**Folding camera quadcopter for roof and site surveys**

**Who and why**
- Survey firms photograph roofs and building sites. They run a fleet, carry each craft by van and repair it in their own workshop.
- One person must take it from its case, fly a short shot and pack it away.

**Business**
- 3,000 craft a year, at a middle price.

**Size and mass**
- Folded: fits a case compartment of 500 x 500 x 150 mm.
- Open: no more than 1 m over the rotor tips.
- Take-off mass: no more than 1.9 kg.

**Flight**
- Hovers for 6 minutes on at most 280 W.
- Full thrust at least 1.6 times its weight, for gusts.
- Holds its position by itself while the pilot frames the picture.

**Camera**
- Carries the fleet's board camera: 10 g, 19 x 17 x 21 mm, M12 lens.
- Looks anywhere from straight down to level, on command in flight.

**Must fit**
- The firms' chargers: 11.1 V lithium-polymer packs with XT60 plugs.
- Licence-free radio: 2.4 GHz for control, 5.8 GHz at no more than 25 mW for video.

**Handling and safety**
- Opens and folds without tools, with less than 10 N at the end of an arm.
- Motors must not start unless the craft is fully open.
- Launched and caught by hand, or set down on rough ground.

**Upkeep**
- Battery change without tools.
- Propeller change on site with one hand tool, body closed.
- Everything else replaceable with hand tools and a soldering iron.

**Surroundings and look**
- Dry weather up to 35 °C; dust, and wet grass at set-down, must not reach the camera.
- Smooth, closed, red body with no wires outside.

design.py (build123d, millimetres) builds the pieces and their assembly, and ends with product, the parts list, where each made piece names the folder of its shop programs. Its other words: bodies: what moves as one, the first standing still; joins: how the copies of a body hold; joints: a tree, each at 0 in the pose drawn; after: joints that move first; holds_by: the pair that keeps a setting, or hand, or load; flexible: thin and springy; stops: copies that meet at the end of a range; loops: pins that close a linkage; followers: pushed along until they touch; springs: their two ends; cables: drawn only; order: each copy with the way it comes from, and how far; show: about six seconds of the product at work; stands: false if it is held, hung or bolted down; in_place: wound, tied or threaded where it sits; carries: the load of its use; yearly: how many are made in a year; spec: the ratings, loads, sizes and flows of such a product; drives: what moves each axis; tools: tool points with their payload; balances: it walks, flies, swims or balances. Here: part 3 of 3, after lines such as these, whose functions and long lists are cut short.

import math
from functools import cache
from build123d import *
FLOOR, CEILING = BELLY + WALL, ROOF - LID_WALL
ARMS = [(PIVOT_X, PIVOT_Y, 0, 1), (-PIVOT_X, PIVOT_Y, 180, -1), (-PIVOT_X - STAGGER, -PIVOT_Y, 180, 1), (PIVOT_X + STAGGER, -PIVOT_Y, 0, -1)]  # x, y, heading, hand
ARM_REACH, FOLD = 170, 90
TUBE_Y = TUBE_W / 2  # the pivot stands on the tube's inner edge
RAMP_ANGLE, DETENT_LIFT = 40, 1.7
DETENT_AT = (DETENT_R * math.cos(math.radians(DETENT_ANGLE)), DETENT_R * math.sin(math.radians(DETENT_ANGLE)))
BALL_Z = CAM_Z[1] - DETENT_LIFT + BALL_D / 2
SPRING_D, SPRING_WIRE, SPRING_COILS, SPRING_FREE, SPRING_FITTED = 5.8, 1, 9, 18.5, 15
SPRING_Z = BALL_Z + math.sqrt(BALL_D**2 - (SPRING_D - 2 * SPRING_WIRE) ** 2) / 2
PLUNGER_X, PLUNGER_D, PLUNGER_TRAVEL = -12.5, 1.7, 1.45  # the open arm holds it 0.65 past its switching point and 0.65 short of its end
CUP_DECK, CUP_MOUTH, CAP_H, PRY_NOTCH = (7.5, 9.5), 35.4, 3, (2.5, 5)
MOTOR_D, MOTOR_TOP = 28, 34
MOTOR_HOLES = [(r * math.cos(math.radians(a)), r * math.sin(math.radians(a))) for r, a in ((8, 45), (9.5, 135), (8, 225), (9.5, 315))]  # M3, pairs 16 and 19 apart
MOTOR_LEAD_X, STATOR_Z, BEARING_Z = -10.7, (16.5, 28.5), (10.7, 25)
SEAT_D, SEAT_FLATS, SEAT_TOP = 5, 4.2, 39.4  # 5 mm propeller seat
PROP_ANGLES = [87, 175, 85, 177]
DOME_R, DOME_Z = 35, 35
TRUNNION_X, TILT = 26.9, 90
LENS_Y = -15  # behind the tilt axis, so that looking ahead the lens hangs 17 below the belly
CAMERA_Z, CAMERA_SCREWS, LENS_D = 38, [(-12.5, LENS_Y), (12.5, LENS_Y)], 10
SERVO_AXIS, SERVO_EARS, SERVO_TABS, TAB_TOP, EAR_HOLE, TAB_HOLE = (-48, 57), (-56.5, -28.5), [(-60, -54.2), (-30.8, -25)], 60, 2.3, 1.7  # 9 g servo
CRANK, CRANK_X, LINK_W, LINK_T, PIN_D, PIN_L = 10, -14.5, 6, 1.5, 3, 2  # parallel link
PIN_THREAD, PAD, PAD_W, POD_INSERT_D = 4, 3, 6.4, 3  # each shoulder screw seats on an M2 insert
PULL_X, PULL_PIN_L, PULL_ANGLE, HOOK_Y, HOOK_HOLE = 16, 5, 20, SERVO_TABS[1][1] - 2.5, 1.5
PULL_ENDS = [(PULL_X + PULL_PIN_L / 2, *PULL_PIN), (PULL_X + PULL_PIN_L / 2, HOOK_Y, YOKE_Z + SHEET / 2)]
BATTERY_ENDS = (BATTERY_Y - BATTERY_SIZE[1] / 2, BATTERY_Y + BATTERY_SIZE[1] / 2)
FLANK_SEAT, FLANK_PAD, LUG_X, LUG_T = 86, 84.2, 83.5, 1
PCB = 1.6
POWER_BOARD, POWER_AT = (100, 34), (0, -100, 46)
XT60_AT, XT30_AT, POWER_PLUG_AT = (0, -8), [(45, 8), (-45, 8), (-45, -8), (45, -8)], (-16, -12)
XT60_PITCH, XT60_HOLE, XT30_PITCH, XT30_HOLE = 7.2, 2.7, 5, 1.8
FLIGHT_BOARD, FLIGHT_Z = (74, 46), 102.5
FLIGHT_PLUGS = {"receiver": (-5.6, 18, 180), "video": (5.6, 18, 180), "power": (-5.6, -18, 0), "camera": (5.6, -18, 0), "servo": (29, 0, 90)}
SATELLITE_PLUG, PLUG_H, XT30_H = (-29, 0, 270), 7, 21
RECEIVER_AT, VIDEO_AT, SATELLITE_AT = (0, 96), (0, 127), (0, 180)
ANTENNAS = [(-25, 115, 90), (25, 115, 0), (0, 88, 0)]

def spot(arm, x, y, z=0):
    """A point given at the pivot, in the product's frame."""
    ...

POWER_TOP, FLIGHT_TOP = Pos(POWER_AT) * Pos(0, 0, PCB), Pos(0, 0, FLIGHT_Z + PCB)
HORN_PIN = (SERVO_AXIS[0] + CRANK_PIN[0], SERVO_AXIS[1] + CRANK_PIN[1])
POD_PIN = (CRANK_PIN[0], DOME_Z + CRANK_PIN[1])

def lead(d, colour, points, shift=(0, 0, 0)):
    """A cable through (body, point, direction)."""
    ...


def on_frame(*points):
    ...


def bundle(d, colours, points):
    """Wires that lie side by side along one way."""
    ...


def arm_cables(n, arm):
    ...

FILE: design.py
def body_cables():
    top = FLIGHT_Z + PCB + PLUG_H
    plugs = {name: (x, y, top) for name, (x, y, _) in {**FLIGHT_PLUGS, "satellite": SATELLITE_PLUG}.items()}

    def leaving(name, dx, dy):
        x, y, _ = plugs[name]
        return on_frame((plugs[name], (0, 0, 1)), ((x + dx, y + dy, top + 4.5), (dx, dy, 0)))

    rear, socket_z = BATTERY_ENDS[0], POWER_AT[2] + PCB + 4.2
    battery = on_frame(((0, rear, 86), (0, -1, 0)), ((0, -135, 86), (0, -1, 0)), ((0, -152, 69), (0, 0, -1)), ((0, POWER_AT[1] + XT60_AT[1] - 25, socket_z), (0, 1, 0)))
    power = leaving("power", -2, -4.5) + on_frame(((-24, -34, 110), (-1, -0.7, -0.5)), ((-35, -62, 92), (0, -1, -0.6)), ((-34, -100, 64), (0.3, -0.6, -0.6)), ((-22, -111, 59.5), (1, -0.3, 0)), ((POWER_TOP * Pos(*POWER_PLUG_AT, PLUG_H)).position, (0, 0, -1)))
    # The camera's lead lies in a loop, which pays out as the pod tilts
    camera = leaving("camera", 2, -4.5) + on_frame(((22, -31, 110), (1, -0.3, -0.6)), ((32, -32, 88), (0, 0, -1)), ((32, -30, 66), (0, 0.2, -1)), ((34, -16, 55), (0, 1, 0)), ((26, -5, 56.5), (-1, 0, 0.2)), ((18, -12, 60), (-0.6, -1, 0.2)), ((7, -16, 60), (-1, 0.2, 0))) + [("camera pod", (0, LENS_Y + 5, CAMERA_Z + 12), (0, 0, -1))]
    servo = leaving("servo", 4.5, 0) + on_frame(((46, -8, 98), (0.2, -0.4, -1)), ((47, -28, 70), (-0.2, -0.5, -1)), ((34, -42, 58), (-1, -0.4, -0.2)), ((16, SERVO_AXIS[0] + 2, SERVO_AXIS[1]), (-1, 0, 0)))
    receiver = leaving("receiver", -2, 4.5) + on_frame(((-24, 36, 110), (-0.6, 1, -0.3)), ((-34, 72, 80), (0, 0.6, -1)), ((-26, 92, 50), (0.4, 0.2, -1)), ((-13, RECEIVER_AT[1], FLOOR + 2.5), (1, 0, 0)))
    video = leaving("video", 2, 4.5) + on_frame(((24, 36, 110), (0.6, 1, -0.3)), ((34, 76, 82), (0, 0.8, -1)), ((23, 110, 52), (-0.3, 0.4, -1)), ((13, VIDEO_AT[1] - 10, FLOOR + 4), (-1, 0, 0)))
    satellite = leaving("satellite", -4.5, 1) + on_frame(((-44, 24, 100), (0, 1, -0.4)), ((-44, 65, 95), (0, 1, 0)), ((-42, 145, 108), (0.2, 1, 0)), ((-12.5, SATELLITE_AT[1], CEILING - 4), (1, 0, 0)))
    sources = [(-6, RECEIVER_AT[1], FLOOR + 5), (6, VIDEO_AT[1], FLOOR + 8), (6, RECEIVER_AT[1], FLOOR + 5)]
    # The feeders loop through the nose, so that the lid lifts far enough to unplug them
    feeders = [on_frame((at, (0, 0, 1)), ((x, 158, 60), (0, 1, 0.2)), ((x, 180, 82), (0, 0, 1)), ((x, 155, 103), (0, -1, 0)), ((x, y, CEILING - 0.8), (0, 0, 1))) for at, (x, y, _) in zip(sources, ANTENNAS)]
    return [lead(3.6, "red", battery, (-XT60_PITCH / 2, 0, 0)), lead(3.6, "black", battery, (XT60_PITCH / 2, 0, 0)), *(lead(1.1, "grey", way) for way in feeders),
            *(wire for way in (power, receiver, video) for wire in bundle(0.8, ("red", "yellow", "white", "black"), way)),
            *(wire for way in (camera, servo) for wire in bundle(0.8, ("red", "yellow", "black"), way)), *bundle(0.7, ("red", "yellow", "white", "green", "blue", "black"), satellite)]


def copies(name, first, last):
    return [f"{name}-{k}" for k in range(first, last + 1)]


def share(name, n, each):
    """Arm n's copies of a piece that every arm has so many of."""
    return copies(name, (n - 1) * each + 1, n * each)


def bracket(part, n):
    return f"{'Right' if n % 2 else 'Left'} pivot {part}-{(n + 1) // 2}"


def propeller_of(n):
    return f"{'Clockwise' if n % 2 else 'Anticlockwise'} propeller-{(n + 1) // 2}"


def propeller_screw(n):
    return f"Right-hand propeller screw-{n}"


def made(name, material, finish):
    return name, {"folder": name.lower().replace(" ", "_"), "material": material, "finish": finish}


def bought(what, material, finish, grams, *threads):
    return {"bought": what, "material": material, "finish": finish, "grams": grams, **({"threads": list(threads)} if threads else {})}


def thread(male, d, pitch, at, z0, z1):
    return {"male": male, "d": d, "pitch": pitch, "from": [*at, z0], "to": [*at, z1]}


def put(names, way=(0, 0, 1), travel=90):
    return {"put": [names] if isinstance(names, str) else names, "from": list(way), "travel": travel}


def group(name, *steps):
    return {"group": name, "steps": [{"put": steps[0]}, *steps[1:]]}


def arm_steps(n, arm):
    out, inboard, under = (math.copysign(1, arm[0]), 0, 0), (-math.copysign(1, arm[0]), 0, 0), (0, 0, -1)
    motor = [f"Motor {part}-{n}" for part in ("base", "stator", "winding", "bell", "magnets", "clip")] + share("Motor bearing", n, 2)
    return [group(f"base {n}", [bracket("base", n)], put([f"Lock switch-{n}", f"Switch plunger-{n}"], travel=25), put(share("Switch screw", n, 2), travel=25)),
            put(f"@base {n}", travel=60),
            # The motor comes first: tube and knuckle are slid over its bare leads, one short, straight piece at a time
            group(f"arm {n}", [f"Motor cup-{n}"], put(f"Lead bush-{n}", under, 22), put(motor, travel=10), put(share("Motor screw", n, 4), under, 28), put(f"Cup cap-{n}", under, 8),
                  put(f"Arm tube-{n}", inboard, 20), put(f"Knuckle-{n}", inboard, 20), put(share("Lock pin", n, 2), travel=8), put(f"Knuckle grommet-{n}", inboard, 8),
                  put(f"Bush-{2 * n - 1}", travel=8), put(f"Bush-{2 * n}", under, 8), put(f"Detent cam-{n}", travel=8)),
            put(f"@arm {n}", out, 80), put(f"Pivot sleeve-{n}", travel=50), put(f"Detent ball-{n}", travel=30),
            group(f"cap {n}", [bracket("cap", n)], put(f"Ball guide-{n}", under, 8), put(f"Detent spring-{n}", under, 25), put(f"Wire grommet-{n}", travel=10), put(f"Speed controller-{n}", travel=20)),
            put(f"@cap {n}", travel=30), put([*share("Bracket screw", n, 2), f"Cap screw-{n}"], travel=50)]


RED, SILVER = "#a3161f plastic", "#b9bcc6 paint"
MOTOR = "brushless outrunner motor 2212, 1400 KV, 11.1 V, 180 W, with 300 mm tinned leads"
SERVO = "micro servo 9 g, 5 V, 0.16 N m, with aluminium horn"
SWITCH = "sealed micro switch D2HW with leads, 24 V 0.1 A"
NUMBERED = list(enumerate(ARMS, 1))
FLIGHT_SOCKETS = [*copies("Arm plug", 1, 4), *copies("Signal plug", 1, 5), "Satellite plug-1"]
UP, BELOW = (0, 0, 1), (0, 0, -1)
PARKED = {f"rotor {n}": (angle * arm[3]) % 180 for (n, arm), angle in zip(NUMBERED, PROP_ANGLES)}  # blades in line with their arms

product = {
    "name": "Twin-hull folding camera quadcopter",
    "yearly": 3000,
    "balances": True,  # it flies
    "pieces": {
        **dict([made("Lower shell", "ASA", RED), made("Lid", "ASA", RED), made("Battery door", "ASA", RED), *(made(f"Battery {part}", "PA6-GF30", "black plastic") for part in ("tray", "sled")),
                *(made(f"{hand} pivot {part}", "PA6-GF30", "#8c1320 plastic") for hand in ("Right", "Left") for part in ("base", "cap")),
                made("Pivot sleeve", "stainless steel 304", "stainless steel"), *(made(f"{name} spring", "stainless steel 304", "stainless steel") for name in ("Detent", "Tilt")),
                made("Detent cam", "stainless steel 420", "stainless steel"),
                made("Knuckle", "aluminium A380", "aluminium"), made("Arm tube", "aluminium 6063-T6", "aluminium"), made("Motor cup", "aluminium A380", SILVER), made("Cup cap", "TPE", "#a9abb2 plastic"),
                made("Clockwise propeller", "PA6-GF30", "black plastic"), made("Anticlockwise propeller", "PA6-GF30", "black plastic"),
                made("Dome", "PC", "clear"), made("Dome ring", "PA6-GF30", "#8c1320 plastic"), made("Camera pod", "ASA", RED),
                made("Camera yoke", "aluminium 5052-H32", "aluminium"), made("Tilt link", "aluminium 5052-H32", "aluminium"),
                made("Power board", "FR4", "green plastic"), made("Flight board", "FR4", "green plastic")]),
        "Motor base": bought(MOTOR, "aluminium", "#b4b4b8 paint", 6, *(thread(False, 3, 0.5, at, CUP_DECK[1], CUP_DECK[1] + 3.3) for at in MOTOR_HOLES)),
        "Motor stator": bought(MOTOR, "steel", "steel", 14),
        "Motor winding": bought(MOTOR, "copper", "copper", 8),
        "Motor bearing": bought(MOTOR, "steel", "steel", 0.8),
        # All four motors are alike: the flats carry the torque both ways, so the propeller's screw takes none and is right-handed
        "Motor bell": bought(MOTOR, "steel", "#b4b4b8 paint", 13, thread(False, 2.5, 0.45, (0, 0), SEAT_TOP, MOTOR_TOP)),
        "Motor magnets": bought(MOTOR, "steel", "nickel", 8),
        "Motor clip": bought(MOTOR, "steel", "blackened steel", 0.1),
        "Speed controller": bought("brushless speed controller 30 A, 3S, sleeved, with solder pads for the motor", "FR4", "#20242c plastic", 9),
        "Lock switch": bought(SWITCH, "PBT", "black plastic", 0.9),
        "Switch plunger": bought(SWITCH, "acetal (POM)", "white plastic", 0.02),
        "Servo": bought(SERVO, "ABS", "#2a4fa8 plastic", 8.4),
        "Servo horn": bought(SERVO, "aluminium", "aluminium", 1, thread(False, 2, 0.4, (CRANK, 0), 0, PAD)),
        "Camera": bought("board camera 19 x 17 x 21 with M12 lens, 5 V 0.5 W", "ABS", "black plastic", 8),
        "Battery": bought("lithium-polymer battery 3S 11.1 V 3300 mAh 40C with protection and thermistor", "PVC", "#2b2f3a plastic", 282),
        "Battery pad": bought("self-adhesive foam pad 30 x 7 x 5", "foam", "black rubber", 0.1),
        "Battery strap": {**bought("hook-and-loop strap 16 x 180, non-slip", "fabric", "black fabric", 2), "flexible": True},
        "Battery plug": bought("XT60 plug, female, 60 A", "PA6", "yellow plastic", 4),
        "Battery socket": bought("XT60PW-M board socket, 60 A", "PA6", "yellow plastic", 4),
        "Power plug": bought("XT30U board socket with its plug, 30 A", "PA6", "yellow plastic", 1.8),
        "Signal plug": bought("JST GH 4-way board socket with its plug", "PA6", "white plastic", 0.2),
        "Arm plug": bought("JST GH 5-way board socket with its plug", "PA6", "white plastic", 0.25),
        "Satellite plug": bought("JST GH 6-way board socket with its plug", "PA6", "white plastic", 0.3),
        "Receiver": bought("radio receiver 2.4 GHz, 5 V 0.3 W", "FR4", "black plastic", 4),
        "Video transmitter": bought("video transmitter 5.8 GHz 25 mW, 5 V 1 W", "aluminium", "aluminium", 22),
        "Satellite module": bought("satellite receiver with compass and patch antenna, 5 V 0.2 W", "FR4", "#c9b79a plastic", 12),
        "Antenna": bought("self-adhesive strip antenna with coaxial lead", "FR4", "black plastic", 0.5),
        "Bush": bought("flanged polymer bush 5 x 6 x 4", "acetal (POM)", "dark grey plastic", 0.1),
        "Lock pin": bought("spring pin ISO 8752 2 x 4", "stainless steel 304", "stainless steel", 0.07),
        "Ball guide": bought("oil-filled sintered bush 6 x 8 x 4", "sintered bronze", "bronze", 0.6),
        **{f"{name} grommet": bought("rubber grommet 6 x 8", "rubber EPDM", "black rubber", 0.2) for name in ("Wire", "Knuckle")},
        "Lead bush": bought("rubber cable bush 5 x 6.4", "silicone", "black rubber", 0.05),
        "Camera damper": bought("hollow gimbal damper ball 9 x 12, 30 Shore A, 1 N/mm", "silicone", "blue rubber", 0.25),
        "Board damper": bought("M3 anti-vibration grommet for 1.6 board", "silicone", "blue rubber", 0.15),
        "Board damper sleeve": bought("flanged grommet sleeve M3 x 5.6", "aluminium", "aluminium", 0.12),
        "Clip nut": bought("U-clip nut M3, zinc-flake coated", "spring steel", "blackened steel", 0.7, thread(False, 3, 0.5, (0, 0), -LUG_T - 0.1, -5)),
        **{f"{name} screw": bought(f"shoulder screw M2 x 4, shoulder 3 x {length}, with locking patch", "stainless steel 304", "stainless steel", grams, thread(True, 2, 0.4, (0, 0), 0, -PIN_THREAD))
           for name, length, grams in (("Shoulder", PIN_L, 0.3), ("Spring", PULL_PIN_L, 0.5))},
        "Right-hand propeller screw": bought("button screw M2.5 x 6, with locking patch", "stainless steel 304", "blackened steel", 0.3, thread(True, 2.5, 0.45, (0, 0), 0, -6)),
        "Pivot screw": bought("flanged button screw ISO 7380-2 M3 x 40, with locking patch", "stainless steel 304", "blackened steel", 2.3, thread(True, 3, 0.5, (0, 0), 0, -40)),
        "Detent ball": {"bought": "BALL 6", "material": "stainless steel 420"},
        "Dome seal": {"bought": "ORING 70x1.5", "material": "rubber EPDM"},
        **{name: {"bought": "INSERT M3x6"} for name in ("Bracket insert", "Lid insert", "Tray insert")},
        "Damper insert": {"bought": "INSERT M3x4"},
        "Pod insert": {"bought": "INSERT M2x3"},
        # The machine screws are bought with a nylon locking patch, which their standard names leave out
        **{f"{name} screw": {"bought": size, "material": "stainless steel 304", "finish": "blackened steel"} for name, size in {
            "Bracket": "ISO7045 M3x30", "Keel": "ISO7045 M3x8", "Flank": "ISO7045 M3x8", "Damper": "ISO7380 M3x10", "Motor": "ISO7380 M3x5",
            "Cap": "TAPPING 2.9x9.5", "Ring": "TAPPING 2.2x6.5", "Camera": "TAPPING 2.2x6.5", "Servo": "TAPPING 2.2x6.5", "Switch": "TAPPING 2.9x13", "Board": "TAPPING 2.9x8"}.items()},
    },

    "bodies": {
        "frame": ["Lower shell-1"],
        **{f"arm {n}": [*(f"{name}-{n}" for name in ("Knuckle", "Detent cam", "Knuckle grommet", "Arm tube", "Motor cup", "Cup cap", "Lead bush", "Motor base", "Motor stator", "Motor winding")),
                        *share("Bush", n, 2), *share("Lock pin", n, 2), *share("Motor bearing", n, 2), *share("Motor screw", n, 4)] for n, _ in NUMBERED},
        **{f"rotor {n}": [f"Motor bell-{n}", f"Motor magnets-{n}", f"Motor clip-{n}", propeller_of(n), propeller_screw(n)] for n, _ in NUMBERED},
        **{f"ball {n}": [f"Detent ball-{n}"] for n, _ in NUMBERED},
        **{f"plunger {n}": [f"Switch plunger-{n}"] for n, _ in NUMBERED},
        "camera pod": ["Camera pod-1", "Camera-1", *copies("Camera screw", 1, 2), *copies("Shoulder screw", 1, 3), "Spring screw-1", *copies("Pod insert", 1, 4)],
        "horn": ["Servo horn-1", "Shoulder screw-4"],
        "link": ["Tilt link-1"],
    },
    "joins": [
        *(join for n, _ in NUMBERED for join in (
            [f"Knuckle-{n}", f"Arm tube-{n}", "glue"], [f"Motor cup-{n}", f"Arm tube-{n}", "glue"], [f"Lock pin-{2 * n - 1}", f"Knuckle-{n}", "press"], [f"Lock pin-{2 * n}", f"Motor cup-{n}", "press"],
            *([bush, f"Knuckle-{n}", "press"] for bush in share("Bush", n, 2)), [f"Cup cap-{n}", f"Motor cup-{n}", "press"], [f"Lead bush-{n}", f"Motor cup-{n}", "press"],
            [f"Detent cam-{n}", f"Knuckle-{n}", "glue"], [f"Ball guide-{n}", bracket("cap", n), "press"], [f"Pod insert-{n}", "Camera pod-1", "press"],
            [f"Speed controller-{n}", bracket("cap", n), "snap"], [f"Power plug-{n}", "Power board-1", "solder"], [f"Lid insert-{n}", "Lid-1", "press"],
            [f"Damper insert-{n}", "Battery tray-1", "press"])),
        *([insert, "Lower shell-1", "press"] for insert in copies("Bracket insert", 1, 8)),
        *([insert, "Battery tray-1", "press"] for insert in copies("Tray insert", 1, 2)),
        *([clip, "Lid-1", "clamp"] for clip in copies("Clip nut", 1, 2)),
        *([plug, "Flight board-1", "solder"] for plug in FLIGHT_SOCKETS),
        ["Signal plug-6", "Power board-1", "solder"], ["Battery socket-1", "Power board-1", "solder"], ["Battery plug-1", "Battery socket-1", "press"],
        ["Receiver-1", "Lower shell-1", "glue"], ["Video transmitter-1", "Lower shell-1", "glue"],
        *([part, "Lid-1", "glue"] for part in ["Satellite module-1", *copies("Antenna", 1, 3)]),
        ["Battery pad-1", "Battery sled-1", "glue"], ["Battery sled-1", "Battery tray-1", "snap"], ["Battery door-1", "Lid-1", "snap"],
        *([strap, held, "tie"] for strap in copies("Battery strap", 1, 2) for held in ("Battery-1", "Battery sled-1")),
    ],
    "joints": [
        *({"name": f"fold {n}", "type": "hinge", "on": "frame", "moves": f"arm {n}", "at": spot(arm, 0, 0), "axis": [0, 0, -arm[3]], "range": [0, FOLD], "after": PARKED, "holds_by": [f"Detent ball-{n}", f"Detent cam-{n}"]} for n, arm in NUMBERED),
        *({"name": f"rotor {n}", "type": "hinge", "on": f"arm {n}", "moves": f"rotor {n}", "at": spot(arm, ARM_REACH, TUBE_Y, STATOR_Z[0]), "axis": [0, 0, -arm[3]]} for n, arm in NUMBERED),
        *({"name": f"detent {n}", "type": "slide", "on": "frame", "moves": f"ball {n}", "at": spot(arm, *DETENT_AT, BALL_Z), "axis": UP, "range": [0, DETENT_LIFT + 0.1]} for n, arm in NUMBERED),
        *({"name": f"lock switch {n}", "type": "slide", "on": "frame", "moves": f"plunger {n}", "at": spot(arm, PLUNGER_X, 0), "axis": [0, math.copysign(1, arm[1]), 0], "range": [0, PLUNGER_TRAVEL]} for n, arm in NUMBERED),
        {"name": "tilt servo", "type": "hinge", "on": "frame", "moves": "horn", "at": [CRANK_X + 5, *SERVO_AXIS], "axis": [1, 0, 0], "range": [0, TILT]},
        {"name": "camera tilt", "type": "hinge", "on": "frame", "moves": "camera pod", "at": [0, 0, DOME_Z], "axis": [1, 0, 0], "range": [0, TILT]},
        {"name": "link pin", "type": "hinge", "on": "horn", "moves": "link", "at": [CRANK_X - PIN_L / 2, *HORN_PIN], "axis": [1, 0, 0]},
    ],
    "loops": [{"between": ["link", "camera pod"], "at": [CRANK_X - PIN_L / 2, *POD_PIN], "axis": [1, 0, 0]}],
    "stops": [stop for n, _ in NUMBERED for stop in ({"joint": f"fold {n}", "at": 0, "between": [f"Arm tube-{n}", bracket("base", n)]}, {"joint": f"fold {n}", "at": FOLD, "between": [f"Arm tube-{n}", bracket("base", n)]})],
    "followers": [follower for n, _ in NUMBERED for follower in ({"joint": f"detent {n}", "between": [f"Detent ball-{n}", f"Detent cam-{n}"], "toward": -1},
                                                                 {"joint": f"lock switch {n}", "between": [f"Switch plunger-{n}", f"Knuckle-{n}"], "toward": 1})],
    "springs": [*({"copy": f"Detent spring-{n}", "from": [f"ball {n}", spot(arm, *DETENT_AT, SPRING_Z)], "to": ["frame", spot(arm, *DETENT_AT, SPRING_Z + SPRING_FITTED)]} for n, arm in NUMBERED),
                {"copy": "Tilt spring-1", "from": ["camera pod", PULL_ENDS[0]], "to": ["frame", PULL_ENDS[1]]}],
    # 1400 KV gives 0.0068 N m an ampere over 0.7 A idle: 0.055 N m at 8.7 A in hover, 0.068 rated at 10.7 A, and 0.1 at 15.5 A and 13,000 rpm, where the thrust is 1.8 times the weight
    "drives": [*({"joint": f"rotor {n}", "by": [f"Motor stator-{n}", f"Motor bell-{n}"], "rated": 0.068, "peak": 0.1, "speed": 78000} for n, _ in NUMBERED),
               {"joint": "tilt servo", "by": ["Servo-1", "Servo horn-1"], "rated": 0.06, "peak": 0.16, "speed": 500}],
    "tools": [{"on": "Camera pod-1", "at": [0, 0, DOME_Z], "payload_kg": 0.01}],
    # Rails
    #   11.1 V, 25 A in hover and just under 60 A in a burst, where the flight board holds the total: battery, XT60 and the power board's shunts; then for each speed controller a 20 A fuse, an XT30 and a 16 AWG pair
    #   5 V, 1 A: the power board's converter behind a 1.5 A fuse, through the power lead to the flight board and on to servo, camera, radios and satellite module
    #   3.3 V, 0.1 A: the flight board's regulator, for the processor and the sensors on it
    # Drives and inputs
    #   motor n: its 30 A speed controller, to which its three 18 AWG leads are soldered once they are through cup, tube, knuckle and both grommets; back-EMF sensing, electric braking
    #   speed controller n and lock switch n: the flight board's five-way plug "arm n", a white and a grey pair
    #   tilt servo: plug "servo"; camera: plug "camera", whose signal goes on to plug "video"; receiver and satellite module: a serial port each
    # Stop: the radio's disarm switch stops all drives, an arm that isn't home blocks arming, and a lost link or a low battery lands the craft; the XT60 plug behind the door cuts the supply
    "cables": [*(cable for n, arm in NUMBERED for cable in arm_cables(n, arm)), *body_cables()],
    "order": [
        {"put": ["Lower shell-1"]}, put(copies("Bracket insert", 1, 8)),
        group("dome ring", ["Dome ring-1"], put(copies("Camera damper", 1, 4), travel=10)),
        put("Dome seal-1"), put("Dome-1", travel=120), put("@dome ring"), put(copies("Ring screw", 1, 6)),
        group("pod", ["Camera pod-1"], put(["Pod insert-1", "Pod insert-4"], (1, 0, 0), 15), put(copies("Pod insert", 2, 3), (-1, 0, 0), 20), put("Spring screw-1", (1, 0, 0), 15),
              put("Camera-1", travel=30), put(copies("Camera screw", 1, 2), travel=30)),
        group("camera unit", ["Camera yoke-1"], put(["Servo-1", "Servo horn-1"], travel=25), put(copies("Servo screw", 1, 2), (-1, 0, 0), 7),
              put("@pod", BELOW, 30), put("Shoulder screw-1", (1, 0, 0), 15), put("Shoulder screw-2", (-1, 0, 0), 15), put("Tilt link-1", travel=40),
              put(["Shoulder screw-3", "Shoulder screw-4"], (-1, 0, 0), 25), put("Tilt spring-1", travel=30)),
        put("@camera unit"),
        group("power board", ["Power board-1"], put([*copies("Power plug", 1, 4), "Signal plug-6", "Battery socket-1"], travel=10)),
        put("@power board"), put(copies("Board screw", 1, 4)), put(["Receiver-1", "Video transmitter-1"]),
        group("tray", ["Battery tray-1"], put(copies("Tray insert", 1, 2), BELOW, 12), put(copies("Damper insert", 1, 4), travel=10)),
        put("@tray", travel=60), put(copies("Keel screw", 1, 2), BELOW, 45),
        *(step for n, arm in NUMBERED for step in arm_steps(n, arm)),
        group("flight board", ["Flight board-1"], put(FLIGHT_SOCKETS, travel=10), put(copies("Board damper", 1, 4), travel=10), put(copies("Board damper sleeve", 1, 4), travel=10)),
        put("@flight board", travel=20), put(copies("Damper screw", 1, 4), travel=25),
        group("lid", ["Lid-1"], put(copies("Lid insert", 1, 4), BELOW, 12), put(copies("Clip nut", 1, 2), BELOW, 12), put(["Satellite module-1", *copies("Antenna", 1, 3)], BELOW, 20)),
        put("@lid", travel=50), put(copies("Pivot screw", 1, 4), BELOW, 70), put("Flank screw-1", (1, 0, 0), 20), put("Flank screw-2", (-1, 0, 0), 20),
        put([propeller_of(n) for n, _ in NUMBERED], travel=15), put([propeller_screw(n) for n, _ in NUMBERED], travel=15),
        group("battery", ["Battery sled-1"], put("Battery pad-1", travel=15), put("Battery-1", travel=20), {"put": copies("Battery strap", 1, 2), "in_place": "tied"}),
        put("@battery", (0, -1, 0), 310), put("Battery plug-1", (0, -1, 0), 70), put("Battery door-1", (0, -1, 0), 100),
    ],
    "show": [
        {"move": {**{f"rotor {n}": 1080 for n, _ in NUMBERED}, "tilt servo": TILT}, "seconds": 1.5, "steady": True},
        {"move": {**{name: 2160 + angle for name, angle in PARKED.items()}, "tilt servo": 0}, "seconds": 1.5, "steady": True},
        {"move": {f"fold {n}": FOLD for n in (1, 2)}, "seconds": 0.8},
        {"move": {f"fold {n}": FOLD for n in (3, 4)}, "seconds": 0.8},
        {"move": {f"fold {n}": 0 for n in (3, 4)}, "seconds": 0.8},
        {"move": {f"fold {n}": 0 for n in (1, 2)}, "seconds": 0.8},
    ],
    "carries": [{"on": [f"Motor cup-{n}"], "newtons": 15, "way": UP} for n, _ in NUMBERED],
    # At work it hangs on its rotors. It has no legs: set down, it lies tilted 14 degrees on its dome and a hull or two cups, its blades 28 mm off the ground
    "stands": False,
    "spec": {"grams": 1480, "volts": 11.1, "watts": 280, "run_hours": 0.1},
}
